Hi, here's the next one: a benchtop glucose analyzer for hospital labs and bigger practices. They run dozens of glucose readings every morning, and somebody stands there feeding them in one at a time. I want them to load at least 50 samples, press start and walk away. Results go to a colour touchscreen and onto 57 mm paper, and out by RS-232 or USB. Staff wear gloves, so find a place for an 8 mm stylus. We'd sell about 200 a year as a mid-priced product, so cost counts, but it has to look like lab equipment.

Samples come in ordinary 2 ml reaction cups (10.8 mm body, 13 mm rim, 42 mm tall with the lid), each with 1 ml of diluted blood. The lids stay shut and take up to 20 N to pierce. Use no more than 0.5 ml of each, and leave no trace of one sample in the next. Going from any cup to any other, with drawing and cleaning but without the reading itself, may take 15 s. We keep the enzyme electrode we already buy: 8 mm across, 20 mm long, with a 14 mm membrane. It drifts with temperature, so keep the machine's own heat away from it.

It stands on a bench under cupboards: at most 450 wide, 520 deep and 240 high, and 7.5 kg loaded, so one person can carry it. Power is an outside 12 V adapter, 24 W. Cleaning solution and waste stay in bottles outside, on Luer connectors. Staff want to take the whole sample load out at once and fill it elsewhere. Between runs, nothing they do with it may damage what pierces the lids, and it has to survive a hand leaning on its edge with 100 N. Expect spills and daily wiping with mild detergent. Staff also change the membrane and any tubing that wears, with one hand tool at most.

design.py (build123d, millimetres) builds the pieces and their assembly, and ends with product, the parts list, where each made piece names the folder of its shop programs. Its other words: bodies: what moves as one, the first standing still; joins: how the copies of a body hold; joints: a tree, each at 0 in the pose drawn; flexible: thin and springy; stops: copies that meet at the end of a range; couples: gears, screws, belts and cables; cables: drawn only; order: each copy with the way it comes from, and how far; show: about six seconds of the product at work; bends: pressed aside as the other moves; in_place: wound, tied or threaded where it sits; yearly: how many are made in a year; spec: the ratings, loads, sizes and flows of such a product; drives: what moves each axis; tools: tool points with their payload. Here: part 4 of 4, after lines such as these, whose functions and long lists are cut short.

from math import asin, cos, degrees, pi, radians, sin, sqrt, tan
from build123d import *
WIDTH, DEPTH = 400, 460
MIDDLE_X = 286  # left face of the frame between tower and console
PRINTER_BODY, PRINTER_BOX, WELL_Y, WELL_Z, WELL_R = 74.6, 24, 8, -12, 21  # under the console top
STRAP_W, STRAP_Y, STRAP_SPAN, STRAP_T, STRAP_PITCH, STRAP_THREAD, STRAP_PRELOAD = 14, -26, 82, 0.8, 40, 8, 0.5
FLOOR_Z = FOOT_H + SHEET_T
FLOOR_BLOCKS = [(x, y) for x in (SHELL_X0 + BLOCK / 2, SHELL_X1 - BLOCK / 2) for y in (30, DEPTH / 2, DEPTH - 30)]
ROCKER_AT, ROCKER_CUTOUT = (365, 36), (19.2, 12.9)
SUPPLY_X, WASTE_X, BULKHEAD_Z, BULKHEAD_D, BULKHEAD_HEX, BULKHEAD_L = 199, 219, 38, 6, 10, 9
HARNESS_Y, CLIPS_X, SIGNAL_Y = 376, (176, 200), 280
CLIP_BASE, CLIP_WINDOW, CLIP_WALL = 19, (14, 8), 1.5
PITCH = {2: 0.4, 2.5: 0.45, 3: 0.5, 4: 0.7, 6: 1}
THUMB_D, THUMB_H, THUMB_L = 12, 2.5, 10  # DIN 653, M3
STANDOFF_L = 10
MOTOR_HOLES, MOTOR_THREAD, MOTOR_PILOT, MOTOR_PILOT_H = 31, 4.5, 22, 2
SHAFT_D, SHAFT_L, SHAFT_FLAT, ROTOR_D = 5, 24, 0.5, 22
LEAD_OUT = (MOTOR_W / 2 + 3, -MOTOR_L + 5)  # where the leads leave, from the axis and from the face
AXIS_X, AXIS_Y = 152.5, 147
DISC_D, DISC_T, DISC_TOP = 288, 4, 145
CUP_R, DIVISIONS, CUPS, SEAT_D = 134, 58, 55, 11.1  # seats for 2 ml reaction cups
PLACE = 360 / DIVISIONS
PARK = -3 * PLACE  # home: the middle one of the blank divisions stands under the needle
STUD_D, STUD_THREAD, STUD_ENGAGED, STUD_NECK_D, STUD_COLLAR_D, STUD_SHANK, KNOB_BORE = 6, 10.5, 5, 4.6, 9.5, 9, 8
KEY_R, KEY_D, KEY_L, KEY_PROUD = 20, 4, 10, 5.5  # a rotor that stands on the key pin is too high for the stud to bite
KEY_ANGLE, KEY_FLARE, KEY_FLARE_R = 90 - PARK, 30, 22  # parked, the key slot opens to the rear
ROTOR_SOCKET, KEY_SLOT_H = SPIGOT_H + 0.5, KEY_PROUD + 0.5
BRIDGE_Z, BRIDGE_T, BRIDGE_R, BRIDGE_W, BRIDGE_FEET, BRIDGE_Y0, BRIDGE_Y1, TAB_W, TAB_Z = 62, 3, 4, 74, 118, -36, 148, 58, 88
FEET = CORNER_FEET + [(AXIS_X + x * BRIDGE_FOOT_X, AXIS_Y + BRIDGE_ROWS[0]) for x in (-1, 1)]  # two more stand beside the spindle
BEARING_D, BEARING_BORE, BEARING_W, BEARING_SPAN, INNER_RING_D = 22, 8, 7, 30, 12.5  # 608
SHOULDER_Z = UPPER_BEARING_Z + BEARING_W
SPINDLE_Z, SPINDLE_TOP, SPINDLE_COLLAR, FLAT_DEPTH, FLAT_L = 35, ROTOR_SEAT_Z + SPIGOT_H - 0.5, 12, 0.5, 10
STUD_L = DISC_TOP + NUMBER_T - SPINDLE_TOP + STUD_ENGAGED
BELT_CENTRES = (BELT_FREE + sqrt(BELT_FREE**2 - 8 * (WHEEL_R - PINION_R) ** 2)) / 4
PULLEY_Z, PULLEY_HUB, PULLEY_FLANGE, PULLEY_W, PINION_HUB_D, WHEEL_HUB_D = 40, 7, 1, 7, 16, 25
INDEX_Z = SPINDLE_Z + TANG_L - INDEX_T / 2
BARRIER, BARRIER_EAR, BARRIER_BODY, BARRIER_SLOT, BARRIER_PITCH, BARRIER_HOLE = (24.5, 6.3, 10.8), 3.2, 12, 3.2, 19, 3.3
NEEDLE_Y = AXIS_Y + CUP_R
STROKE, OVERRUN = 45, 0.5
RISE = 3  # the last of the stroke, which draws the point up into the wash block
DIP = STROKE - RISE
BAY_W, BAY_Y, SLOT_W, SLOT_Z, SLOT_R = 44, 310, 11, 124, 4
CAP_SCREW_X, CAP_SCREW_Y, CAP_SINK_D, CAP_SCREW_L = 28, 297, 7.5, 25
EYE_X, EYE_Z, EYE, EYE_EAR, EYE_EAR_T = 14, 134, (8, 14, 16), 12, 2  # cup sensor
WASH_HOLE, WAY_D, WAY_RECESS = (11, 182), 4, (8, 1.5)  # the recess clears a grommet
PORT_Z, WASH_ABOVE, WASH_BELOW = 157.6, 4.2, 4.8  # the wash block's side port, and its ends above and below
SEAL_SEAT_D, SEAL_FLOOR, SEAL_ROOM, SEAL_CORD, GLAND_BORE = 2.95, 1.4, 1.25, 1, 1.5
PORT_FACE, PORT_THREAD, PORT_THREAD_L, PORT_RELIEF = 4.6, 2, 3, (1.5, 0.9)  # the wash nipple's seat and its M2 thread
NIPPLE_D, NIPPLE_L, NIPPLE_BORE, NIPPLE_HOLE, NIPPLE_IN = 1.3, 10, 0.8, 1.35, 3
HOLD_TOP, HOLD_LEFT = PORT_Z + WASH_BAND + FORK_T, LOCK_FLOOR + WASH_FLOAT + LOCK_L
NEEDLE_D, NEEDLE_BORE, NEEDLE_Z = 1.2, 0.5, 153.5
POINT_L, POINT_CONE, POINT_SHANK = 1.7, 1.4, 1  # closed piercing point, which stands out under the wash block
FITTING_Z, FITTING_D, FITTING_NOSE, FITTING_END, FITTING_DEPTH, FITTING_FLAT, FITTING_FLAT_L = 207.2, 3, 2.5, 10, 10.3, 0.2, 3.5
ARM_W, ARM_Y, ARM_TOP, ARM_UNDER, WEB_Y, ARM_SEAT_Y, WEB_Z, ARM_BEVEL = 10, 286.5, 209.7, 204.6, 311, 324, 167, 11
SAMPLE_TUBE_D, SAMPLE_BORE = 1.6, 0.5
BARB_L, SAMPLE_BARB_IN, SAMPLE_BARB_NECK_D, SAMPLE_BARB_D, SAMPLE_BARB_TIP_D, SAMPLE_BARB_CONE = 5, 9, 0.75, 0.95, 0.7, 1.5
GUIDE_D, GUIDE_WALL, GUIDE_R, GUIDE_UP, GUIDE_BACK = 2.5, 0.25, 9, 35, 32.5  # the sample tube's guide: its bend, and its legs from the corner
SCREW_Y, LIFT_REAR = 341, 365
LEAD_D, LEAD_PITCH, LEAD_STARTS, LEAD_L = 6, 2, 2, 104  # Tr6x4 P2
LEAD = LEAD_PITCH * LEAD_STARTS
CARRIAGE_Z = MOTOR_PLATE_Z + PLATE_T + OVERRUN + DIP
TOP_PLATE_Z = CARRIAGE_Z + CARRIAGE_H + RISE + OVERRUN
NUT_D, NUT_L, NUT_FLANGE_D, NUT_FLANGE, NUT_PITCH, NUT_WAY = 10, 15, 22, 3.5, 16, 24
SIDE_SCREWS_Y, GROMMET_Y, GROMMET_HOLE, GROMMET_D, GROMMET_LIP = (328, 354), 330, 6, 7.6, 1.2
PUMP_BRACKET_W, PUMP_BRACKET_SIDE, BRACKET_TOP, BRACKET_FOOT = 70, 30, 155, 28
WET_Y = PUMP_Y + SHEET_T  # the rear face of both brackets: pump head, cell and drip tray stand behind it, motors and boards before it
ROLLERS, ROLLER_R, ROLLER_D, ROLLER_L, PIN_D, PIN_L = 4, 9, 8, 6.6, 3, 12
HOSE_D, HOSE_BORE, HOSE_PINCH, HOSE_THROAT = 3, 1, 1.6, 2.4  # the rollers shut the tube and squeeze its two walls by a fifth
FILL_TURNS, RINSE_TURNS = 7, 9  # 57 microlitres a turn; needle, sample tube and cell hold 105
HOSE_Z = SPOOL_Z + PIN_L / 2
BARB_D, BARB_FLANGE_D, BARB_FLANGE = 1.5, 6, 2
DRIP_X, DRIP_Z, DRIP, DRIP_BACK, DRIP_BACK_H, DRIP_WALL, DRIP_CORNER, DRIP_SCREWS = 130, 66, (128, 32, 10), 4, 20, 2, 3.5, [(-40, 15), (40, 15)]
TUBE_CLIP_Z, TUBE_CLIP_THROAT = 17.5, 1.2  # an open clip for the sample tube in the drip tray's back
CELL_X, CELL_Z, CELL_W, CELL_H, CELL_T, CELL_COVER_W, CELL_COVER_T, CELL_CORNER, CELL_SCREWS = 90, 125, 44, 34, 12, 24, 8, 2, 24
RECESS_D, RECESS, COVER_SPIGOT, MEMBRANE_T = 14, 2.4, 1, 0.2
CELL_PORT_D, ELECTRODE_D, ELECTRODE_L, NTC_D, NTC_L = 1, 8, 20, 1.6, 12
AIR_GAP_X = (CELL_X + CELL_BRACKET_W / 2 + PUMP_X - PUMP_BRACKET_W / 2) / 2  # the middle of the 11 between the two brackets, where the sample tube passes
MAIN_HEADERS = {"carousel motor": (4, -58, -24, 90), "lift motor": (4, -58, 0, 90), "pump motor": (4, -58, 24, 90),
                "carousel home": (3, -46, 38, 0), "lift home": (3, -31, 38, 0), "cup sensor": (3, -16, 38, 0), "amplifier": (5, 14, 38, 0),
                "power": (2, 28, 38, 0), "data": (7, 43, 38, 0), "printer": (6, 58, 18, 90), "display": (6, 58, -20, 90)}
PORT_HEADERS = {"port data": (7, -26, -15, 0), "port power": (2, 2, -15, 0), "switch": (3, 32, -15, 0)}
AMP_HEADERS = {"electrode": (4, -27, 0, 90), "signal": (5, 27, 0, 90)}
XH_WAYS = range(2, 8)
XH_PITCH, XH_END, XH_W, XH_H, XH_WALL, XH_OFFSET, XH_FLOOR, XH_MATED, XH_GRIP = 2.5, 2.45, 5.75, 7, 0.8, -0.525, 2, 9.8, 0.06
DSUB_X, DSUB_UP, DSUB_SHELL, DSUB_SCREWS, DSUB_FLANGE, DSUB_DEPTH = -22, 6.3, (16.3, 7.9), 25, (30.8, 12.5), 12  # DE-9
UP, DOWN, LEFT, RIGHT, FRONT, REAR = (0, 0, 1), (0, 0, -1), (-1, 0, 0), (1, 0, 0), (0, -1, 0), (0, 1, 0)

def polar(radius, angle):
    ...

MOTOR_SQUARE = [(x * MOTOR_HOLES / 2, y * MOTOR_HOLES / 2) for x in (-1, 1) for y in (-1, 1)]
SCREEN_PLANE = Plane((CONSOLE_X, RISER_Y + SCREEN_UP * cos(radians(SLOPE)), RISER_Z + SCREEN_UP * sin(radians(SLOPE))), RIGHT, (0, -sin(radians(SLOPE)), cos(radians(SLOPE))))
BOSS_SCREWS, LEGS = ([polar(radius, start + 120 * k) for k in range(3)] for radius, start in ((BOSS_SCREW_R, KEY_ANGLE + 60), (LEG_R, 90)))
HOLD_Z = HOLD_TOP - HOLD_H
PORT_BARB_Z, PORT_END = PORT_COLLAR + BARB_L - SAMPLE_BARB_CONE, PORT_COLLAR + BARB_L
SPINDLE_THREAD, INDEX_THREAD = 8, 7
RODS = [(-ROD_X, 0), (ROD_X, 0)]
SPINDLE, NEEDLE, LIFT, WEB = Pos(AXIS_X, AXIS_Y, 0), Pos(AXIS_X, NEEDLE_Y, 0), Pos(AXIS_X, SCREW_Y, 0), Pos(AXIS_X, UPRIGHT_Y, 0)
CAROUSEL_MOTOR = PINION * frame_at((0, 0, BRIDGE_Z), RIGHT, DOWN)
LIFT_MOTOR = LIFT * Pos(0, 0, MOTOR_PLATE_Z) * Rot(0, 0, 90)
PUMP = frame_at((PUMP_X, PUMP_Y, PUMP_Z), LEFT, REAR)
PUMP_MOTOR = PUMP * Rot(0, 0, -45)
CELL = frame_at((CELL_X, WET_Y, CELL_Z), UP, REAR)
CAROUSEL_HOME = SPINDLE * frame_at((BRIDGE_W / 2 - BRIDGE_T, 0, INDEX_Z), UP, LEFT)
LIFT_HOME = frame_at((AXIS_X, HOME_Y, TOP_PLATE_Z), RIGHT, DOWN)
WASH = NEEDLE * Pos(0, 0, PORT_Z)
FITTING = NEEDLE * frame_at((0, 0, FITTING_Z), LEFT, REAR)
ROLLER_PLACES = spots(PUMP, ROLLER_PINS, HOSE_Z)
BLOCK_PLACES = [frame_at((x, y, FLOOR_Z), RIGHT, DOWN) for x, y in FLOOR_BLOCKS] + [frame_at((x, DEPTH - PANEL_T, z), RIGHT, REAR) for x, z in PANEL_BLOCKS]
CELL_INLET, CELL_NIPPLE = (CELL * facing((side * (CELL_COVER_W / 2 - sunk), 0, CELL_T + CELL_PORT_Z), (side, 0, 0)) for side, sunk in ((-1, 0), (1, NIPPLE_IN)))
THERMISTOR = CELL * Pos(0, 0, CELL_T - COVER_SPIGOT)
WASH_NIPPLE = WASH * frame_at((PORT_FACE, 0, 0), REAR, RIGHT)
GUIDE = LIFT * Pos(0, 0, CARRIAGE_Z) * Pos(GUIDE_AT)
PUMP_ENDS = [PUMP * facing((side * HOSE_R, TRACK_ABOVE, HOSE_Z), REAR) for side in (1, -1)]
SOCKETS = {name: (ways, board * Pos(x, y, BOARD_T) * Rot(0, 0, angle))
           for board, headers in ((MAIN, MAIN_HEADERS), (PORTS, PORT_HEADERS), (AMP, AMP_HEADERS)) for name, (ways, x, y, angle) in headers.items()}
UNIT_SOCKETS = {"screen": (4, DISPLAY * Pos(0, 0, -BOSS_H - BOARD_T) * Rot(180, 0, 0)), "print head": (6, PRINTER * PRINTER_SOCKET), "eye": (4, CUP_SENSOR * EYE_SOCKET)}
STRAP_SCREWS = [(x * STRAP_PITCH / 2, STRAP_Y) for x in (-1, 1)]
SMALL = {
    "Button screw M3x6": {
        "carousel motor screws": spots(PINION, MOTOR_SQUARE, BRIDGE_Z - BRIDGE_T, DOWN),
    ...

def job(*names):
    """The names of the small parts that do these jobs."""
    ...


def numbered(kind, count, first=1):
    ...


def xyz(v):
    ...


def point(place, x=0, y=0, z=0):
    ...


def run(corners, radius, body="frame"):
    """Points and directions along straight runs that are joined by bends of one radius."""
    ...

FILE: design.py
def plug_end(name, straight, pin=0):
    """Where a lead leaves its plug, and its first corner."""
    place = (SOCKETS | UNIT_SOCKETS)[name][1]
    return [point(place, pin * XH_PITCH, XH_OFFSET, XH_MATED + z) for z in (0, straight)]


def motor_end(place, straight):
    return [point(place, LEAD_OUT[0] + x, 0, LEAD_OUT[1]) for x in (0, straight)]


def lead(d, finish, corners):
    return {"d": d, "finish": finish, "through": run(corners, 3.3 * d)}


def into(name, straight, pin=0):
    return plug_end(name, straight, pin)[::-1]


def above(name, z, pin=0):
    """The same for an upright plug, with the corner at a height."""
    end = plug_end(name, 0, pin)[0]
    return [end, (end.X, end.Y, z)]


def arch(x, y, z, name, pin=0):
    """Up to a height, across, and down into a plug."""
    return [(x, y, z), *above(name, z, pin)[::-1]]


LOW = FLOOR_Z + CLIP_WALL + CLIP_WINDOW[1] / 2  # the height of the leads in their clips
SIGNAL_Z = BRIDGE_Z + LOW - FLOOR_Z
RISE_X, LANE = 222, 4.5  # where the leads rise from the floor, and how far apart they lie
TUBE = "#d8d8d0 plastic"
WASH_X, WASH_Z = AXIS_X + WASH_HOLE[0], WASH_HOLE[1]
INLET, OUTLET = point(CELL_INLET, z=BARB_L), point(CELL_NIPPLE, z=NIPPLE_L)
GUIDE_IN, GUIDE_OUT, CLIP_Z = point(GUIDE, z=GUIDE_UP), point(GUIDE, y=GUIDE_BACK), DRIP_Z + TUBE_CLIP_Z
NTC_END, NTC_OVER = point(THERMISTOR, z=NTC_L), (CELL_X - 6, BRACKET_TOP + 5)  # the thermistor's lead passes over the cell bracket
SUCTION, DELIVERY = (point(place, z=BARB_FLANGE + BARB_L) for place in PUMP_ENDS)
BULKHEAD_Y = DEPTH - BULKHEAD_L - BARB_L
PUMP_LEAD, SIGNAL_LEAD, ELECTRODE_LEAD, NTC_LEAD = motor_end(PUMP_MOTOR, 14), plug_end("signal", 12), into("electrode", 10, -1), into("electrode", 16, 1)

# Rails
#   12 V, 2 A at most: outside adapter (30 VA) > supply jack > resettable fuse F1 > power switch > power lead > main board; a diode trips F1 if the supply is reversed.
#   5 V, 3 A: step-down converter on the main board, with a polymer output capacitor; feeds printer (1.5 A peak), display (0.25 A) and the 3.3 V regulator.
#   3.3 V, 0.15 A: regulator on the main board; feeds controller, clock, memory, line driver, sensors and amplifier.
# Loads
#   Carousel and pump motors (1.3 A peak a phase) and lift motor (0.8 A): one TMC2226 each (2 A) on 12 V, four-core 0.25 mm2 leads, XH plugs (3 A). No brakes or fans.
#   The lift's sense resistors set its current, so that it stalls at about 65 N on the needle, well under what the needle bears.
#   The pump's driver gives no current at standstill.
#   Carousel and lift light barriers: controller inputs, each by its own three-core lead (lamp, ground, collector).
#   Cup sensor: a like lead with a plug at both ends; its ground goes to the sensor's cathode and emitter. A transistor pulses its lamp at 42 mA, and an analogue input reads it lit and dark, which cancels room light;
#   a cup makes 0.35 to 1.1 V of difference, and the threshold is set above what the blank divisions give at each homing.
#   The controller counts the index disc's slots, and lowers the needle only while one is in the barrier; if not, it homes again.
#   Electrode and thermistor: amplifier board, thence by the screened signal lead to two analogue inputs.
#   Display and printer: one serial port each. RS-232 and USB: screened data lead to the connector board.
#   Stop: the power switch cuts 12 V and with it all drives; the controller disables the drivers on an abort or a homing timeout.
# Ways of the plugs on the main board: supply 2, optical sensors 3, motors 4, amplifier 5, display and printer 6, data 7. The power switch has 3, the middle one empty.
# Every lead to the main board has an arch of slack, so that the tray comes 60 out of the floor before a plug is pulled.
cables = [
    lead(3, "black rubber", [*motor_end(CAROUSEL_MOTOR, RISE_X - 8 - AXIS_X - LEAD_OUT[0]), (RISE_X - 8, AXIS_Y + BELT_CENTRES, 22), (RISE_X - 8, 228, 22), *arch(RISE_X - 8, 228, 66, "carousel motor")]),
    lead(3, "black rubber", [*motor_end(LIFT_MOTOR, HARNESS_Y - SCREW_Y - LEAD_OUT[0]), (AXIS_X, HARNESS_Y, LOW), (RISE_X, HARNESS_Y, LOW), *arch(RISE_X, HARNESS_Y, 78, "lift motor")]),
    lead(3, "black rubber", [*PUMP_LEAD, (PUMP_LEAD[1].X, HARNESS_Y - LANE, 55), (PUMP_LEAD[1].X, HARNESS_Y - LANE, LOW), (RISE_X, HARNESS_Y - LANE, LOW), *arch(RISE_X, HARNESS_Y - LANE, 70, "pump motor")]),
    lead(2.2, "grey rubber", [point(CAROUSEL_HOME, -4, BARRIER[1] / 2, 3), (AXIS_X + 31, 306, INDEX_Z - 4), (RISE_X - 8, 306, INDEX_Z - 4), *arch(RISE_X - 8, 306, 62, "carousel home")]),
    lead(2.2, "grey rubber", [point(LIFT_HOME, 4, -BARRIER[1] / 2, 3), (AXIS_X + 4, HARNESS_Y + LANE, TOP_PLATE_Z - 3), (AXIS_X + 4, HARNESS_Y + LANE, LOW), (RISE_X, HARNESS_Y + LANE, LOW),
                              *arch(RISE_X, HARNESS_Y + LANE, 85, "lift home")]),
    lead(2.2, "grey rubber", [plug_end("eye", 0)[0], (AXIS_X + EYE_X, GROMMET_Y, EYE_Z), (206, GROMMET_Y, EYE_Z), (206, GROMMET_Y, LOW), (RISE_X, GROMMET_Y, LOW), *arch(RISE_X, GROMMET_Y, 54, "cup sensor")]),
    lead(2, "black rubber", [point(CELL, z=CELL_T - RECESS - ELECTRODE_L), (CELL_X, ELECTRODE_LEAD[0].Y, CELL_Z), *ELECTRODE_LEAD]),
    lead(1.4, "white rubber", [NTC_END, (CELL_X, NTC_END.Y + 7, CELL_Z), (NTC_OVER[0], NTC_END.Y + 7, NTC_OVER[1]), (NTC_OVER[0], NTC_LEAD[0].Y, NTC_OVER[1]), *NTC_LEAD]),
    lead(2.6, "blue rubber", [*SIGNAL_LEAD, (SIGNAL_LEAD[1].X, SIGNAL_LEAD[1].Y, SIGNAL_Z), (SIGNAL_LEAD[1].X, SIGNAL_Y, SIGNAL_Z), (200, SIGNAL_Y, SIGNAL_Z), *arch(200, SIGNAL_Y, 92, "amplifier")]),
    *[lead(1.8, colour, [*above("port power", 72, pin), *above("power", 72, pin)[::-1]]) for colour, pin in (("black rubber", -0.5), ("red rubber", 0.5))],
    lead(3.5, "grey rubber", [*above("port data", 82), *above("data", 82)[::-1]]),
    *[lead(1.8, "red rubber", [*plug_end("switch", 22 - 6 * side, side), (ROCKER_AT[0] - 3.5 * side, 420, 51.4 - 6 * side), (ROCKER_AT[0] - 3.5 * side, 428, ROCKER_AT[1]), (ROCKER_AT[0] - 3.5 * side, DEPTH - 17.1, ROCKER_AT[1])]) for side in (-1, 1)],
    lead(3.5, "grey rubber", [*plug_end("print head", 15), (380, 326, 100), (380, 326, 25), (380, 300, 25), *arch(380, 300, 70, "printer")]),
    lead(3.5, "grey rubber", [*plug_end("screen", 16), (320, 262, 85), (320, 262, 38), (320, 236, 38), *arch(320, 236, 75, "display")]),
    # system solution: rear fitting to the wash block
    {"d": 2, "finish": TUBE, "through": [
        ["frame", xyz(point(WASH_NIPPLE, z=PORT_END)), RIGHT], ["frame", [AXIS_X + 18.5, NEEDLE_Y + 4, PORT_Z + 7], [0, 0.55, 0.83]], ["frame", [AXIS_X + 14, NEEDLE_Y + 15, PORT_Z + 20], [-0.35, 0.72, 0.6]],
        *run([(WASH_X, BAY_Y - 2, WASH_Z), (WASH_X, GROMMET_Y, WASH_Z), (SUPPLY_X, GROMMET_Y, WASH_Z), (SUPPLY_X, 340, 160), (SUPPLY_X, 340, BULKHEAD_Z), (SUPPLY_X, BULKHEAD_Y, BULKHEAD_Z)], 6.6)]},
    # sample, 0.5 bore: from the needle's barb through the arm's open groove and, loose, through the guide; only the loop behind the lift flexes; then between the brackets, through the tray's clip and up on to the cell's barb
    {"d": SAMPLE_TUBE_D, "finish": TUBE, "through": [
        ["carriage", xyz(point(FITTING, z=FITTING_END + BARB_L)), REAR], ["carriage", [AXIS_X, WEB_Y + 3, FITTING_Z], REAR],
        ["carriage", [AXIS_X - 3.5, GUIDE_IN.Y - 2.5, FITTING_Z - 2.2], [-0.7, 0.55, -0.45]], *run([GUIDE_IN, point(GUIDE), GUIDE_OUT], GUIDE_R, "carriage"),
        *run([(AIR_GAP_X, WET_Y - PUMP_BRACKET_SIDE, CLIP_Z), (AIR_GAP_X, INLET.Y, CLIP_Z), (INLET.X, INLET.Y, CLIP_Z), INLET], 8)]},
    # cell to pump, and pump to the waste fitting
    lead(2, TUBE, [OUTLET, (OUTLET.X, OUTLET.Y, 168), (SUCTION.X, SUCTION.Y, 168), SUCTION]),
    lead(2, TUBE, [DELIVERY, (DELIVERY.X, DELIVERY.Y, 172), (WASTE_X, DELIVERY.Y, 172), (WASTE_X, DELIVERY.Y, BULKHEAD_Z), (WASTE_X, BULKHEAD_Y, BULKHEAD_Z)]),
]


# ================================================================ The product
def made(name, material, finish, **more):
    return {name: {"folder": name.lower().replace(" ", "_").replace("-", "_"), "material": material, "finish": finish, **more}}


def unit(name, finish, material, grams, **more):
    return {"bought": name, "finish": finish, "material": material, "grams": grams, **more}


def thread(male, d, start, end, pitch=None):
    return {"male": male, "d": d, "pitch": pitch or PITCH[d], "from": list(start), "to": list(end)}


def put(names, way=UP, travel=30, **more):
    return {"put": [names] if isinstance(names, str) else names, "from": xyz(way), "travel": travel, **more}


def group(name, steps, way=UP, travel=30, **more):
    """Built aside, then put in as one."""
    return [{"group": name, "steps": steps}, put("@" + name, way, travel, **more)]


def first(name):
    return {"put": [name]}


def sample(place):
    """One cup: index, pierce, draw the sample through the cell, rise until the point is in the wash block, rinse, and park, so that the rotor can be taken off."""
    return [{"move": {"carousel": PLACE * place}, "seconds": 0.9}, {"move": {"lift": -DIP}, "seconds": 1.2}, {"move": {"pump": 360 * FILL_TURNS}, "seconds": FILL_TURNS / 2, "steady": True},
            {"move": {"lift": RISE}, "seconds": 1.2}, {"move": {"pump": 360 * (FILL_TURNS + RINSE_TURNS)}, "seconds": RINSE_TURNS / 2, "steady": True}, {"move": {"carousel": PARK}, "seconds": 1.2}]


WHITE, TEAL, BLACK, BRIGHT, DARK = "#f4f4f6 plastic", "#12869c plastic", "black plastic", "aluminium", "black anodised"
SHEET, BAR, ACETAL, STAINLESS, CANNULA = "aluminium 5052-H32", "aluminium 6061-T6", "acetal (POM)", "stainless steel 303", "stainless steel 316"
STEPPER = "stepper motor NEMA 17, 42 x 34, 1.8 deg, 0.26 N m, 1.3 A, 2.4 ohm, 2.8 mH, 12 V 5 W"
LIFT_STEPPER = STEPPER + ", with lead screw Tr6x4 P2"
A2 = {"material": "stainless steel 304", "finish": "stainless steel"}
MOTOR_THREADS = [thread(False, 3, (x, y, 0), (x, y, -MOTOR_THREAD)) for x, y in MOTOR_SQUARE]
DISPLAY_UNIT, PRINTER_UNIT = "3.5 inch colour touch display module, serial, 5 V 1.2 W", "panel thermal printer with a roll of 57 mm paper, serial, 5 V 7 W"
SLOPE_DOWN = SCREEN_PLANE.z_dir * -1
BLOCKS, INSERTS = numbered("Screw block", len(BLOCK_PLACES)), numbered("Block insert", len(BLOCK_PLACES))
BLOCK_HOSTS = ["Left frame-1" if p.position.X < MIDDLE_X / 2 else "Middle frame-1" if p.position.X < MIDDLE_X else "Right frame-1" for p in BLOCK_PLACES]
BOSSES, BOSS_INSERTS, PINS = numbered("Display boss", 4), numbered("Boss insert", 4), numbered("Roller pin", ROLLERS)
BOARDS = {"Main board-1": MAIN_HEADERS, "Connector board-1": PORT_HEADERS, "Amplifier board-1": AMP_HEADERS}
BUSHES, ROTOR_LEGS = numbered("Bush", 2 * len(RODS)), numbered("Rotor leg", len(LEGS))
PRESSED_IN = {"Floor plate-1": ("foot nuts", "cover nuts", "floor standoffs"), "Board tray-1": ("tray standoffs",), "Bridge-1": ("bridge top nuts", "bridge foot nuts", "carousel home nuts"),
              "Upright-1": ("upright web nuts", "upright foot nuts"), "Pump bracket-1": ("pump foot nuts", "pump tray nut"), "Cell bracket-1": ("cell foot nuts", "cell nuts", "cell tray nut"),
              "Amplifier bracket-1": ("shield nuts", "amplifier standoffs"), "Rear panel-1": ("door nuts",)}
headers = lambda table: job(*[f"{name} header" for name in table])
plugs = lambda table: job(*[f"{name} plug" for name in table])

product = {
    "name": "Glucose analyzer",
    "yearly": 200,
    "pieces": {
        **made("Shell", "acrylic", WHITE), **made("Left cheek", "acrylic", WHITE), **made("Right cheek", "acrylic", WHITE),
        **made("Console cheek", "acrylic", WHITE), **made("Tower cheek", "acrylic", WHITE),
        **made("Left frame", "acrylic", TEAL), **made("Middle frame", "acrylic", TEAL), **made("Right frame", "acrylic", TEAL),
        **made("Screw block", "ABS", WHITE), **made("Display boss", "ABS", WHITE), **made("Display gasket", "foam", "black rubber"), **made("Deck collar", "ABS", WHITE), **made("Stylus holder", "ABS", "#3c4a50 plastic"),
        **made("Floor plate", SHEET, BRIGHT), **made("Board tray", SHEET, BRIGHT), **made("Belt hatch", SHEET, BRIGHT), **made("Rear panel", SHEET, "white paint"), **made("Service door", SHEET, "white paint"),
        **made("Printer strap", "stainless spring steel 301", "stainless steel", flexible=True),
        **made("Bridge", SHEET, BRIGHT), **made("Bearing housing", BAR, BRIGHT), **made("Bearing spacer", BAR, BRIGHT), **made("Preload sleeve", STAINLESS, "stainless steel"),
        **made("Spindle", "stainless steel 420", "stainless steel", threads=[thread(False, STUD_D, (0, 0, SPINDLE_TOP - SPINDLE_Z), (0, 0, SPINDLE_TOP - SPINDLE_Z - SPINDLE_THREAD))]),
        **made("Index disc", SHEET, DARK), **made("Hub", BAR, BRIGHT), **made("Disc", SHEET, BRIGHT), **made("Number disc", "acrylic", "#101014 plastic"),
        **made("Rotor boss", BAR, BRIGHT), **made("Rotor leg", ACETAL, WHITE), **made("Knob", BAR, BRIGHT),
        **made("Knob stud", STAINLESS, "stainless steel", threads=[thread(True, STUD_D, (0, 0, STUD_THREAD - STUD_L), (0, 0, -STUD_L))]),
        **made("Upright", SHEET, DARK), **made("Motor plate", BAR, DARK), **made("Top plate", BAR, DARK), **made("Guide rod", STAINLESS, "stainless steel"),
        **made("Carriage", BAR, DARK), **made("Lift vane", SHEET, DARK), **made("Needle arm", BAR, DARK), **made("Tube guide", CANNULA, "stainless steel"),
        **made("Needle", CANNULA, "stainless steel"), **made("Needle point", CANNULA, "stainless steel"), **made("Needle fitting", CANNULA, "stainless steel"), **made("Sample barb", CANNULA, "stainless steel"),

        **made("Head", ACETAL, BLACK), **made("Head cap", ACETAL, BLACK), **made("Hold-down", BAR, DARK), **made("Needle guard", SHEET, DARK), **made("Wash block", ACETAL, WHITE, threads=[thread(False, PORT_THREAD, (PORT_FACE, 0, 0), (SEAL_SEAT_D / 2, 0, 0))]), **made("Gland", ACETAL, WHITE),
        **made("Lantern", CANNULA, "stainless steel"), **made("Wash nipple", CANNULA, "stainless steel", threads=[thread(True, PORT_THREAD, (0, 0, -PORT_RELIEF[1]), (0, 0, -PORT_THREAD_L))]),
        **made("Pump bracket", SHEET, BRIGHT), **made("Pump track", ACETAL, WHITE), **made("Pump cover", "acrylic", "clear"), **made("Pump spool", BAR, BRIGHT), **made("Pump roller", ACETAL, BLACK),
        **made("Drip tray", ACETAL, WHITE), **made("Cell block", "acrylic", "clear"), **made("Cell cover", "acrylic", "clear"), **made("Cell gasket", "silicone", "#c85a40 rubber"),
        **made("Cell bracket", SHEET, BRIGHT), **made("Amplifier bracket", SHEET, BRIGHT), **made("Shield", SHEET, BRIGHT),
        **made("Main board", "FR4", "green"), **made("Connector board", "FR4", "green"), **made("Amplifier board", "FR4", "green"),
        "Carousel stator": unit(STEPPER, "dark grey paint", "steel", 170, threads=MOTOR_THREADS),
        "Carousel rotor": unit(STEPPER, "steel", "steel", 50),
        "Pump stator": unit(STEPPER, "dark grey paint", "steel", 170, threads=MOTOR_THREADS),
        "Pump rotor": unit(STEPPER, "steel", "steel", 50),
        "Lift stator": unit(LIFT_STEPPER, "dark grey paint", "steel", 170, threads=MOTOR_THREADS),
        "Lift rotor": unit(LIFT_STEPPER, "stainless steel", "stainless steel", 66, threads=[thread(True, LEAD_D, (0, 0, MOTOR_PILOT_H + 1), (0, 0, LEAD_L), LEAD_PITCH)]),
        "Lead nut": unit("flanged polymer lead screw nut Tr6x4 P2", BLACK, ACETAL, 3, threads=[thread(False, LEAD_D, (0, 0, NUT_FLANGE), (0, 0, NUT_FLANGE - NUT_L), LEAD_PITCH)]),
        "Spindle pulley": unit("GT2 timing pulley, 60 teeth, bore 8", BRIGHT, "aluminium", 35, threads=[thread(False, 3, (0, -WHEEL_HUB_D / 2, PULLEY_HUB / 2), (0, -BEARING_BORE / 2, PULLEY_HUB / 2))]),
        "Motor pulley": unit("GT2 timing pulley, 20 teeth, bore 5", BRIGHT, "aluminium", 6, threads=[thread(False, 3, (0, -PINION_HUB_D / 2, PULLEY_HUB / 2), (0, -SHAFT_D / 2, PULLEY_HUB / 2))]),
        "Belt": unit("GT2 toothed belt 200 x 6", "black rubber", "rubber", 2),
        "Bearing outer ring": {"bought": "BEARING 608"}, "Bearing inner ring": {"bought": "BEARING 608"},
        "Circlip": unit("internal circlip DIN 472 22 x 1", "blackened steel", "spring steel", 1, flexible=True),
        "Wave washer": unit("wave washer 8.2 x 12, free height 1.2", "steel", "spring steel", 0.2, flexible=True),
        "E-clip": {"bought": "DIN6799 7", "flexible": True},
        "Bush": unit("polymer plain bearing bush 6 x 8 x 10", "#d8c890 plastic", ACETAL, 0.3),
        "Key pin": {"bought": f"ISO2338 {KEY_D}x{KEY_L}", **A2}, "Roller pin": {"bought": f"ISO2338 {PIN_D}x{PIN_L}", **A2},
        "Light barrier": unit("slotted light barrier with lead, 3.3 V", BLACK, "PC", 3),
        "Cup sensor": unit("reflective infrared sensor TCRT5000 with daylight filter, housed with a JST XH socket, 3.3 V", BLACK, "PC", 3),
        "Electrode": unit("platinum and silver chloride electrode, 8 x 20, with lead", "#c8b89a plastic", "acrylic", 3),
        "Thermistor": unit("NTC temperature sensor 10k in a closed 1.6 x 12 sleeve, with lead", "stainless steel", "stainless steel 316", 0.2),
        "Enzyme membrane": unit("glucose oxidase membrane, 14 across", "#e8d890 plastic", "PET", 0.1),
        "Needle seal": {"bought": f"ORING {NEEDLE_D}x{SEAL_CORD}", "material": "rubber FKM"},
        "Nipple": unit("stainless capillary tube 1.3 x 0.25 x 10", "stainless steel", "stainless steel 316", 0.07),
        "Pump tube": unit("silicone pump tube 3 x 1", "#e8e8e0 rubber", "silicone", 1, tube=HOSE_D),
        "Wiper": unit("pre-slit silicone septum 3.2 x 0.8", "#e8e8e0 rubber", "silicone", 0.01),
        "Tube connector": unit("barbed tube connector for 1 mm bore", WHITE, "PP", 0.1),
        "Bulkhead fitting": unit("Luer bulkhead fitting M6 with a barb for 1 mm bore", WHITE, "PP", 0.6, threads=[thread(True, BULKHEAD_D, (0, 0, 0), (0, 0, -BULKHEAD_L))]),
        "Bulkhead nut": {"bought": "ISO4035 M6", **A2},
        "Display glass": unit(DISPLAY_UNIT, "#08080a plastic", "glass", 35), "Display carrier": unit(DISPLAY_UNIT, "green plastic", "FR4", 25),
        "Printer case": unit(PRINTER_UNIT, "#5a5e68 plastic", "ABS", 105, threads=[thread(False, 3, (x, y, -PRINTER_BOX), (x, y, STRAP_THREAD - PRINTER_BOX)) for x, y in STRAP_SCREWS]),
        "Printer lid": unit(PRINTER_UNIT, BLACK, "PC", 10),
        "Paper roll": unit(PRINTER_UNIT, "white paper", "paper", 45, prop=True),
        "Cup": unit("2 ml reaction cup with lid, filled with 1 ml", "#e2e4e2 plastic", "PP", 2.1, prop=True),
        "Serial socket": unit("D-sub 9 socket, right angle", "steel", "steel", 8, threads=[thread(False, 3, (x * DSUB_SCREWS / 2, 0, 0), (x * DSUB_SCREWS / 2, -6, 0)) for x in (-1, 1)]),
        "Jack post": unit("D-sub jack post M3", "nickel", "brass", 0.8, threads=[thread(True, 3, (0, 0, 0), (0, 0, -6))]),
        "USB socket": unit("USB type B socket, right angle", "steel", "steel", 4),
        "Supply jack": unit("DC socket 5.5 x 2.1 for boards, 12 V 3 A", BLACK, "PBT-GF30", 2),
        "Power switch": {"bought": "SWITCH rocker"},
        "Foot": unit("screw-on rubber foot 20 x 8 with steel washer", "black rubber", "rubber", 3),
        "Grommet": unit("rubber grommet 3 x 6 for 2 mm sheet", "black rubber", "rubber", 0.2),
        "Oval grommet": unit("split oval rubber grommet 15 x 7 for 2 mm sheet", "black rubber", "rubber", 0.5),
        "Cable clip": unit("self-adhesive cable saddle", WHITE, "PA6", 1),
        **{f"Header {n}-way": unit(f"JST XH header B{n}B-XH-A", "#ece8d8 plastic", "PA6", 0.1 * n) for n in XH_WAYS},
        **{f"Plug {n}-way": unit(f"JST XH plug XHP-{n}", "#ece8d8 plastic", "PA6", 0.1 * n) for n in XH_WAYS},
        **{kind: {"bought": kind.replace("Button screw", "ISO7380"), **A2} for kind in SMALL if kind.startswith("Button")},
        **{kind: {"bought": kind.replace("Cap screw", "ISO4762"), **A2, "finish": "blackened steel"} for kind in SMALL if kind.startswith("Cap")},
        # set screws, the index disc's screw and the screws of carriage and guide rods are set with thread-locker, which is not listed
        **{kind: {"bought": kind.replace("Set screw", "ISO4026"), **A2} for kind in SMALL if kind.startswith("Set")},
        "Hub set screw": {"bought": "ISO4026 M4x6", **A2}, "Flat screw M3x10": {"bought": "ISO10642 M3x10", **A2}, "Index washer": {"bought": "ISO7089 M3", **A2},
        "Thumb screw": unit("knurled thumb screw M3 x 10, DIN 653", "stainless steel", "stainless steel 303", 2.7, threads=[thread(True, 3, (0, 0, 0), (0, 0, -THUMB_L))]),
        "Countersunk screw": unit("countersunk cross-recess screw M4 x 25, DIN 965", "stainless steel", "stainless steel 304", 2.2, threads=[thread(True, 4, (0, 0, -2.2), (0, 0, -CAP_SCREW_L))]),
        "Clinch nut M3": {"bought": "CLINCH M3"}, "Clinch nut M4": {"bought": "CLINCH M4"}, "Standoff": {"bought": f"STANDOFF M3x{STANDOFF_L}"},
        "Block insert": {"bought": "INSERT M3x6"}, "Boss insert": {"bought": "INSERT M3x4"},
    },
    "bodies": {
        "frame": ["Floor plate-1"],
        "carousel": ["Spindle-1", *numbered("Bearing inner ring", 2), "Preload sleeve-1", "Wave washer-1", "E-clip-1", "Spindle pulley-1", "Index disc-1", "Index washer-1",
                     "Hub-1", "Hub set screw-1", *numbered("Key pin", 2), "Rotor boss-1", *ROTOR_LEGS, "Disc-1", "Number disc-1", "Knob-1", "Knob stud-1", *numbered("Cup", CUPS),
                     *job("wheel set screw", "index screw", "boss screws", "leg screws")],
        "carousel motor": ["Carousel rotor-1", "Motor pulley-1", *job("pinion set screw")],
        "carriage": ["Carriage-1", *BUSHES, "Lead nut-1", "Lift vane-1", "Needle arm-1", "Needle fitting-1", "Needle-1", "Needle point-1", "Sample barb-1", "Tube guide-1",
                     *job("nut screws", "vane screws", "arm screws", "needle set screw")],
        "lead screw": ["Lift rotor-1"],
        "pump spool": ["Pump rotor-1", "Pump spool-1", *PINS, *job("spool set screw")],
        **{f"roller {k}": [f"Pump roller-{k}"] for k in range(1, ROLLERS + 1)},
    },
    "joins": [
        # the acrylic is annealed after cutting and bending, then joined with acrylic cement; the annealing is not listed
        *[["Shell-1", f"{side} frame-1", "glue"] for side in ("Left", "Middle", "Right")],
        ["Left cheek-1", "Left frame-1", "glue"], ["Right cheek-1", "Right frame-1", "glue"], ["Console cheek-1", "Middle frame-1", "glue"], ["Tower cheek-1", "Middle frame-1", "glue"],
        *[[block, host, "glue"] for block, host in zip(BLOCKS, BLOCK_HOSTS)],
        *[[insert, host, "press"] for insert, host in zip(INSERTS + BOSS_INSERTS, BLOCKS + BOSSES)],  # knurled, and melted in with a hot tip
        *[[boss, "Shell-1", "glue"] for boss in BOSSES], ["Display gasket-1", "Shell-1", "glue"], ["Deck collar-1", "Shell-1", "glue"], ["Stylus holder-1", "Right frame-1", "glue"],
        *[[name, sheet, "press"] for sheet, jobs in PRESSED_IN.items() for name in job(*jobs)],  # self-clinching: the sheet flows into their undercuts
        ["Cable clip-1", "Floor plate-1", "glue"], ["Cable clip-2", "Floor plate-1", "glue"], ["Cable clip-3", "Bridge-1", "glue"],
        ["Bearing inner ring-2", "Spindle-1", "press"], ["Key pin-1", "Hub-1", "press"], ["Key pin-2", "Disc-1", "press"], ["Knob stud-1", "Knob-1", "press"],
        ["Number disc-1", "Disc-1", "glue"],
        *[[bush, "Carriage-1", "press"] for bush in BUSHES],
        ["Needle-1", "Needle fitting-1", "weld"], ["Needle point-1", "Needle-1", "weld"], ["Sample barb-1", "Needle fitting-1", "weld"],  # by pulsed laser, which leaves the tube hard
        ["Gland-1", "Wash block-1", "press"], ["Tube guide-1", "Carriage-1", "glue"],
        ["Sample barb-2", "Cell cover-1", "glue"], ["Nipple-1", "Cell cover-1", "glue"], ["Electrode-1", "Cell block-1", "glue"], ["Thermistor-1", "Cell cover-1", "glue"],
        *[[pin, "Pump spool-1", "press"] for pin in PINS],
        *[[name, "Pump tube-1", "press"] for name in numbered("Tube connector", 2)],  # the tube is stretched over their barbs
        *[[name, board, "solder"] for board, table in BOARDS.items() for name in headers(table)],
        *[[name, "Connector board-1", "solder"] for name in ("Serial socket-1", "USB socket-1", "Supply jack-1")],
        *[[plug, host, "press"] for plug, host in zip(plugs(SOCKETS | UNIT_SOCKETS), headers(SOCKETS) + ["Display carrier-1", "Printer case-1", "Cup sensor-1"])],  # friction latches, pulled by hand
        ["Power switch-1", "Floor plate-1", "snap"],
    ],
    "joints": [
        {"name": "carousel", "type": "hinge", "on": "frame", "moves": "carousel", "at": xyz(point(SPINDLE, z=SHOULDER_Z)), "axis": UP},
        {"name": "carousel motor", "type": "hinge", "on": "frame", "moves": "carousel motor", "at": xyz(point(CAROUSEL_MOTOR)), "axis": UP},
        {"name": "lift", "type": "slide", "on": "frame", "moves": "carriage", "at": xyz(point(LIFT, z=CARRIAGE_Z)), "axis": UP, "range": [-DIP - OVERRUN, RISE + OVERRUN]},
        {"name": "lead screw", "type": "hinge", "on": "frame", "moves": "lead screw", "at": xyz(point(LIFT_MOTOR)), "axis": UP},
        {"name": "pump", "type": "hinge", "on": "frame", "moves": "pump spool", "at": xyz(point(PUMP)), "axis": FRONT},
        *[{"name": f"roller {k}", "type": "hinge", "on": "pump spool", "moves": f"roller {k}", "at": xyz(point(place)), "axis": REAR} for k, place in enumerate(ROLLER_PLACES, 1)],
    ],
    "stops": [{"joint": "lift", "at": RISE + OVERRUN, "between": ["Carriage-1", "Top plate-1"]}, {"joint": "lift", "at": -DIP - OVERRUN, "between": ["Carriage-1", "Motor plate-1"]}],
    "bends": [["Wiper-1", "Needle-1"], ["Wiper-1", "Needle point-1"]],
    "couples": [
        {"follows": "carousel motor", "drive": "carousel", "between": ["Motor pulley-1", "Spindle pulley-1"], "belt": "Belt-1"},
        {"follows": "lead screw", "drive": "lift", "ratio": -360 / LEAD, "starts": LEAD_STARTS, "between": ["Lift rotor-1", "Lead nut-1"]},
    ],
    "drives": [
        {"joint": "carousel", "by": ["Carousel stator-1", "Carousel rotor-1"], "rated": 0.35, "peak": 0.55, "speed": 60, "brake": False},
        {"joint": "lift", "by": ["Lift stator-1", "Lift rotor-1"], "rated": 40, "peak": 75, "speed": 40, "brake": False},  # without power the motor's detent holds the carriage up
        {"joint": "pump", "by": ["Pump stator-1", "Pump rotor-1"], "rated": 0.12, "peak": 0.19, "speed": 720, "brake": False},
    ],
    "tools": [{"on": "Needle point-1", "at": [AXIS_X, NEEDLE_Y, NEEDLE_Z - POINT_L], "payload_kg": 0.002}, {"on": "Disc-1", "at": [AXIS_X, AXIS_Y, DISC_TOP], "payload_kg": 0.15}],
    "cables": cables,
    "order": [
        first("Floor plate-1"), put(job("foot nuts", "cover nuts")), put(job("floor standoffs"), DOWN), put(numbered("Foot", len(FEET)), DOWN), put(job("foot screws"), DOWN),
        put(numbered("Cable clip", 2)), put("Power switch-1", REAR), put(numbered("Bulkhead fitting", 2), REAR), put(numbered("Bulkhead nut", 2), FRONT),
        *group("carousel drive", [
            first("Bridge-1"), put(job("bridge top nuts"), DOWN), put(job("bridge foot nuts"), UP, 60), put(job("carousel home nuts"), RIGHT), put("Cable clip-3"),
            put("Light barrier-1", FRONT, 50), put(job("carousel home screws"), path=[[-20, 0, 0], [0, -50, 0]]),
            *group("spindle unit", [
                first("Bearing housing-1"), put(["Bearing outer ring-1", "Bearing inner ring-1"], UP, 50), put("Bearing spacer-1", UP, 50),
                # the upper bearing is pressed on by its inner ring before the spindle goes in
                *group("spindle", [first("Spindle-1"), put(["Bearing outer ring-2", "Bearing inner ring-2"], DOWN, 70)], UP, 80),
                put("Circlip-1", UP, 40), put("Preload sleeve-1", DOWN, 35), put("Wave washer-1", DOWN, 35), put("E-clip-1", FRONT, 40)], UP, 60),
            put(job("bearing housing screws"), UP, 90), put(["Carousel stator-1", "Carousel rotor-1"], UP, 40), put(job("carousel motor screws"), DOWN, 60),
            put(["Spindle pulley-1", "Motor pulley-1"], DOWN, 50), put(job("wheel set screw"), FRONT, 40), put(job("pinion set screw"), REAR, 120), {"put": ["Belt-1"], "in_place": "wound"},
            put("Index disc-1", path=[[0, 0, -1], [0, -70, 0]]), put("Index washer-1", DOWN), put(job("index screw"), DOWN)], UP, 70),
        put(job("bridge foot screws"), DOWN), put("Belt hatch-1", DOWN), put(job("hatch screws"), DOWN),
        *group("pump", [
            first("Pump bracket-1"), put(job("pump foot nuts"), UP, 150), put(job("pump tray nut"), FRONT, 40),
            put(["Pump stator-1", "Pump rotor-1"], FRONT, 60), put("Pump track-1", REAR), put(job("pump motor screws"), REAR),
            *group("spool", [first("Pump spool-1"), *[put(f"Pump roller-{k}", point(place) - point(PUMP, z=HOSE_Z)) for k, place in enumerate(ROLLER_PLACES, 1)], put(PINS, REAR)], REAR),
            put(job("spool set screw"), UP, 40), {"put": ["Pump tube-1"], "in_place": "threaded"}, put(numbered("Tube connector", 2)), put("Pump cover-1", REAR), put(job("pump cover screws"), REAR)], UP, 200),
        put(job("pump foot screws"), DOWN),
        *group("cell", [
            first("Cell bracket-1"), put(job("cell foot nuts"), UP, 150), put(job("cell nuts", "cell tray nut"), FRONT, 40),
            *group("cell block", [first("Cell block-1"), put("Electrode-1", FRONT)], REAR), put(job("cell block screws"), REAR), put("Enzyme membrane-1", REAR), put("Cell gasket-1", REAR),
            *group("cell cover", [first("Cell cover-1"), put("Nipple-1"), put("Sample barb-2", DOWN), put("Thermistor-1", REAR)], REAR), put(job("cell cover screws"), REAR)], UP, 200),
        put(job("cell foot screws"), DOWN), put("Drip tray-1", REAR), put(job("drip tray screws"), REAR, 40),
        *group("lift", [
            first("Upright-1"), put(job("upright web nuts"), REAR, 60), put(job("upright foot nuts"), UP, 200), put(["Grommet-1", "Oval grommet-1"], RIGHT),
            *group("lift core", [
                first("Motor plate-1"), put(["Lift stator-1", "Lift rotor-1"], DOWN, 120), put(job("lift motor screws"), UP, 110), put(numbered("Guide rod", 2), UP, 110), put(job("lower rod screws"), DOWN, 50),
                *group("carriage", [first("Carriage-1"), put(BUSHES[:2], DOWN), put(BUSHES[2:]), put("Lead nut-1"), put(job("nut screws")), put("Lift vane-1", REAR), put(job("vane screws"), REAR),
                                    put("Tube guide-1", FRONT)], UP, 60),
                *group("lift top", [first("Top plate-1"), put("Light barrier-2", DOWN), put(job("lift home screws"), DOWN)]), put(job("upper rod screws"))], REAR, 70),
            put(job("right side screws"), RIGHT), put(job("left side screws"), LEFT),
            *group("amplifier bracket", [first("Amplifier bracket-1"), put(job("shield nuts", "amplifier standoffs"), FRONT)], LEFT), put(job("amplifier bracket screws"), LEFT, 90),
            *group("amplifier", [first("Amplifier board-1"), put(headers(AMP_HEADERS), REAR)], REAR), put(job("amplifier screws"), REAR),
            put("Shield-1", REAR), put(job("shield screws"), REAR)], UP, 100),
        put(job("upright foot screws"), DOWN), put(job("tie screws"), FRONT),
        *group("connector board", [first("Connector board-1"), put([*headers(PORT_HEADERS), "Serial socket-1", "USB socket-1", "Supply jack-1"])], FRONT, 20),
        put(job("connector board screws")), put(numbered("Jack post", 2), REAR), put(plugs(PORT_HEADERS)), put(plugs(AMP_HEADERS), REAR),
        # the floor blocks are bonded with the housing standing on a floor plate as its jig
        *group("housing", [
            first("Shell-1"), put("Middle frame-1", UP, 120), put("Console cheek-1", LEFT), put("Tower cheek-1", RIGHT),
            put("Left frame-1", LEFT), put("Left cheek-1", LEFT), put("Right frame-1", RIGHT), put("Right cheek-1", RIGHT), put("Stylus holder-1", LEFT), put("Deck collar-1"),
            put(BLOCKS[:len(FLOOR_BLOCKS)], DOWN), put(INSERTS[:len(FLOOR_BLOCKS)], DOWN), put(BLOCKS[len(FLOOR_BLOCKS):], REAR), put(INSERTS[len(FLOOR_BLOCKS):], REAR),
            put(BOSSES, SLOPE_DOWN), put(BOSS_INSERTS, SLOPE_DOWN), put("Display gasket-1", SLOPE_DOWN),
            put(["Display glass-1", "Display carrier-1"], SLOPE_DOWN), put(job("display screws"), SLOPE_DOWN), put(job("screen plug"), SLOPE_DOWN),
            put(["Printer case-1", "Printer lid-1", "Paper roll-1"], UP, 50), put("Printer strap-1", DOWN), put(job("strap screws"), DOWN), put(job("print head plug"), FRONT)], UP, 220),
        put(job("housing screws"), DOWN),
        *group("tray", [first("Board tray-1"), put(job("tray standoffs"), DOWN), *group("main board", [first("Main board-1"), put(headers(MAIN_HEADERS))]),
                        put(job("main board screws")), put(plugs(MAIN_HEADERS))], DOWN, 60), put(job("tray screws"), DOWN),
        put(["Grommet-2", "Oval grommet-2"], FRONT),
        *group("head", [first("Head-1"), put("Cup sensor-1", FRONT), put(job("cup sensor screw"), FRONT), put(job("eye plug"), REAR)], FRONT, 40), put(job("head screws"), FRONT, 40),
        put("Needle arm-1", FRONT, 50), put(job("arm screws"), FRONT, 50),
        *group("needle", [
            first("Hold-down-1"),
            *group("wash block", [first("Wash block-1"), put("Wiper-1"), put("Lantern-1"), put("Needle seal-1"), put("Gland-1"), put("Wash nipple-1", RIGHT)],
                   FRONT, turn={"at": xyz(point(WASH)), "axis": UP, "angle": -90}),
            put(job("wash block screw"), LEFT),
            *group("cannula", [first("Needle-1"), put("Needle point-1", DOWN), put("Needle fitting-1"), put("Sample barb-1", REAR)])], FRONT, 50),
        put(job("hold-down screws"), FRONT, 50), put(job("needle set screw"), LEFT), put("Head cap-1"), put(numbered("Countersunk screw", 2)),
        put("Needle guard-1", FRONT), put(job("guard screws"), FRONT),
        *group("hub", [first("Hub-1"), put("Key pin-1")], UP, 50), put("Hub set screw-1", FRONT),
        # the loaded rotor goes on as its user changes it, under the finished needle unit: along its key slot, and down over the spigot
        *group("rotor", [
            first("Disc-1"), put("Key pin-2"), put("Rotor boss-1", DOWN), put(ROTOR_LEGS, DOWN), put(job("boss screws", "leg screws")), put("Number disc-1"), put(numbered("Cup", CUPS), UP, 40)],
            path=[[0, 0, ROTOR_SOCKET], xyz(polar(-2 * KEY_D, KEY_ANGLE)), [0, -30, 0], [0, 0, 120]]),
        *group("knob", [first("Knob-1"), put("Knob stud-1", DOWN)]),
        *group("rear panel", [first("Rear panel-1"), put(job("door nuts"), FRONT)], REAR), put(job("rear panel screws"), REAR), put("Service door-1", REAR), put(job("door screws"), REAR),
    ],
    "show": sample(8),
    "spec": {
        "size": [400, 430, 245], "grams": 6500, "volts": 12, "watts": 24,
        # piercing a lid, a hand leaning on the rim, the needle's reaction, and a rotor lifted against the hold-down
        "loads": [{"on": "Disc-1", "newtons": 20, "way": DOWN, "at": [AXIS_X, NEEDLE_Y + 7, DISC_TOP]}, {"on": "Disc-1", "newtons": 100, "way": DOWN, "at": [AXIS_X, AXIS_Y - CUP_R - 7, DISC_TOP]},
                  {"on": "Needle fitting-1", "newtons": 20, "way": UP, "at": [AXIS_X, NEEDLE_Y, FITTING_Z]}, {"on": "Hold-down-1", "newtons": 30, "way": UP, "at": [AXIS_X - HOLD_LEFT + 2, NEEDLE_Y, HOLD_Z]}],
        "flows": [{"of": "water", "bar": 0.5, "in": xyz(point(WASH_NIPPLE, z=PORT_END - 1)), "out": xyz(point(FITTING, z=FITTING_END + BARB_L - 1)), "bore": 0.3},
                  {"of": "water", "bar": 0.5, "in": xyz(point(CELL_INLET, z=BARB_L - 1)), "out": xyz(point(CELL_NIPPLE, z=NIPPLE_L - 1)), "bore": 0.4}],
        "work": [{"drive": "lift", "by": "motor", "out": "lift", "travel": STROKE, "newtons": 20, "rated": 40}],  # with the friction of the bushes, the screw pushes 28 N
    },
}
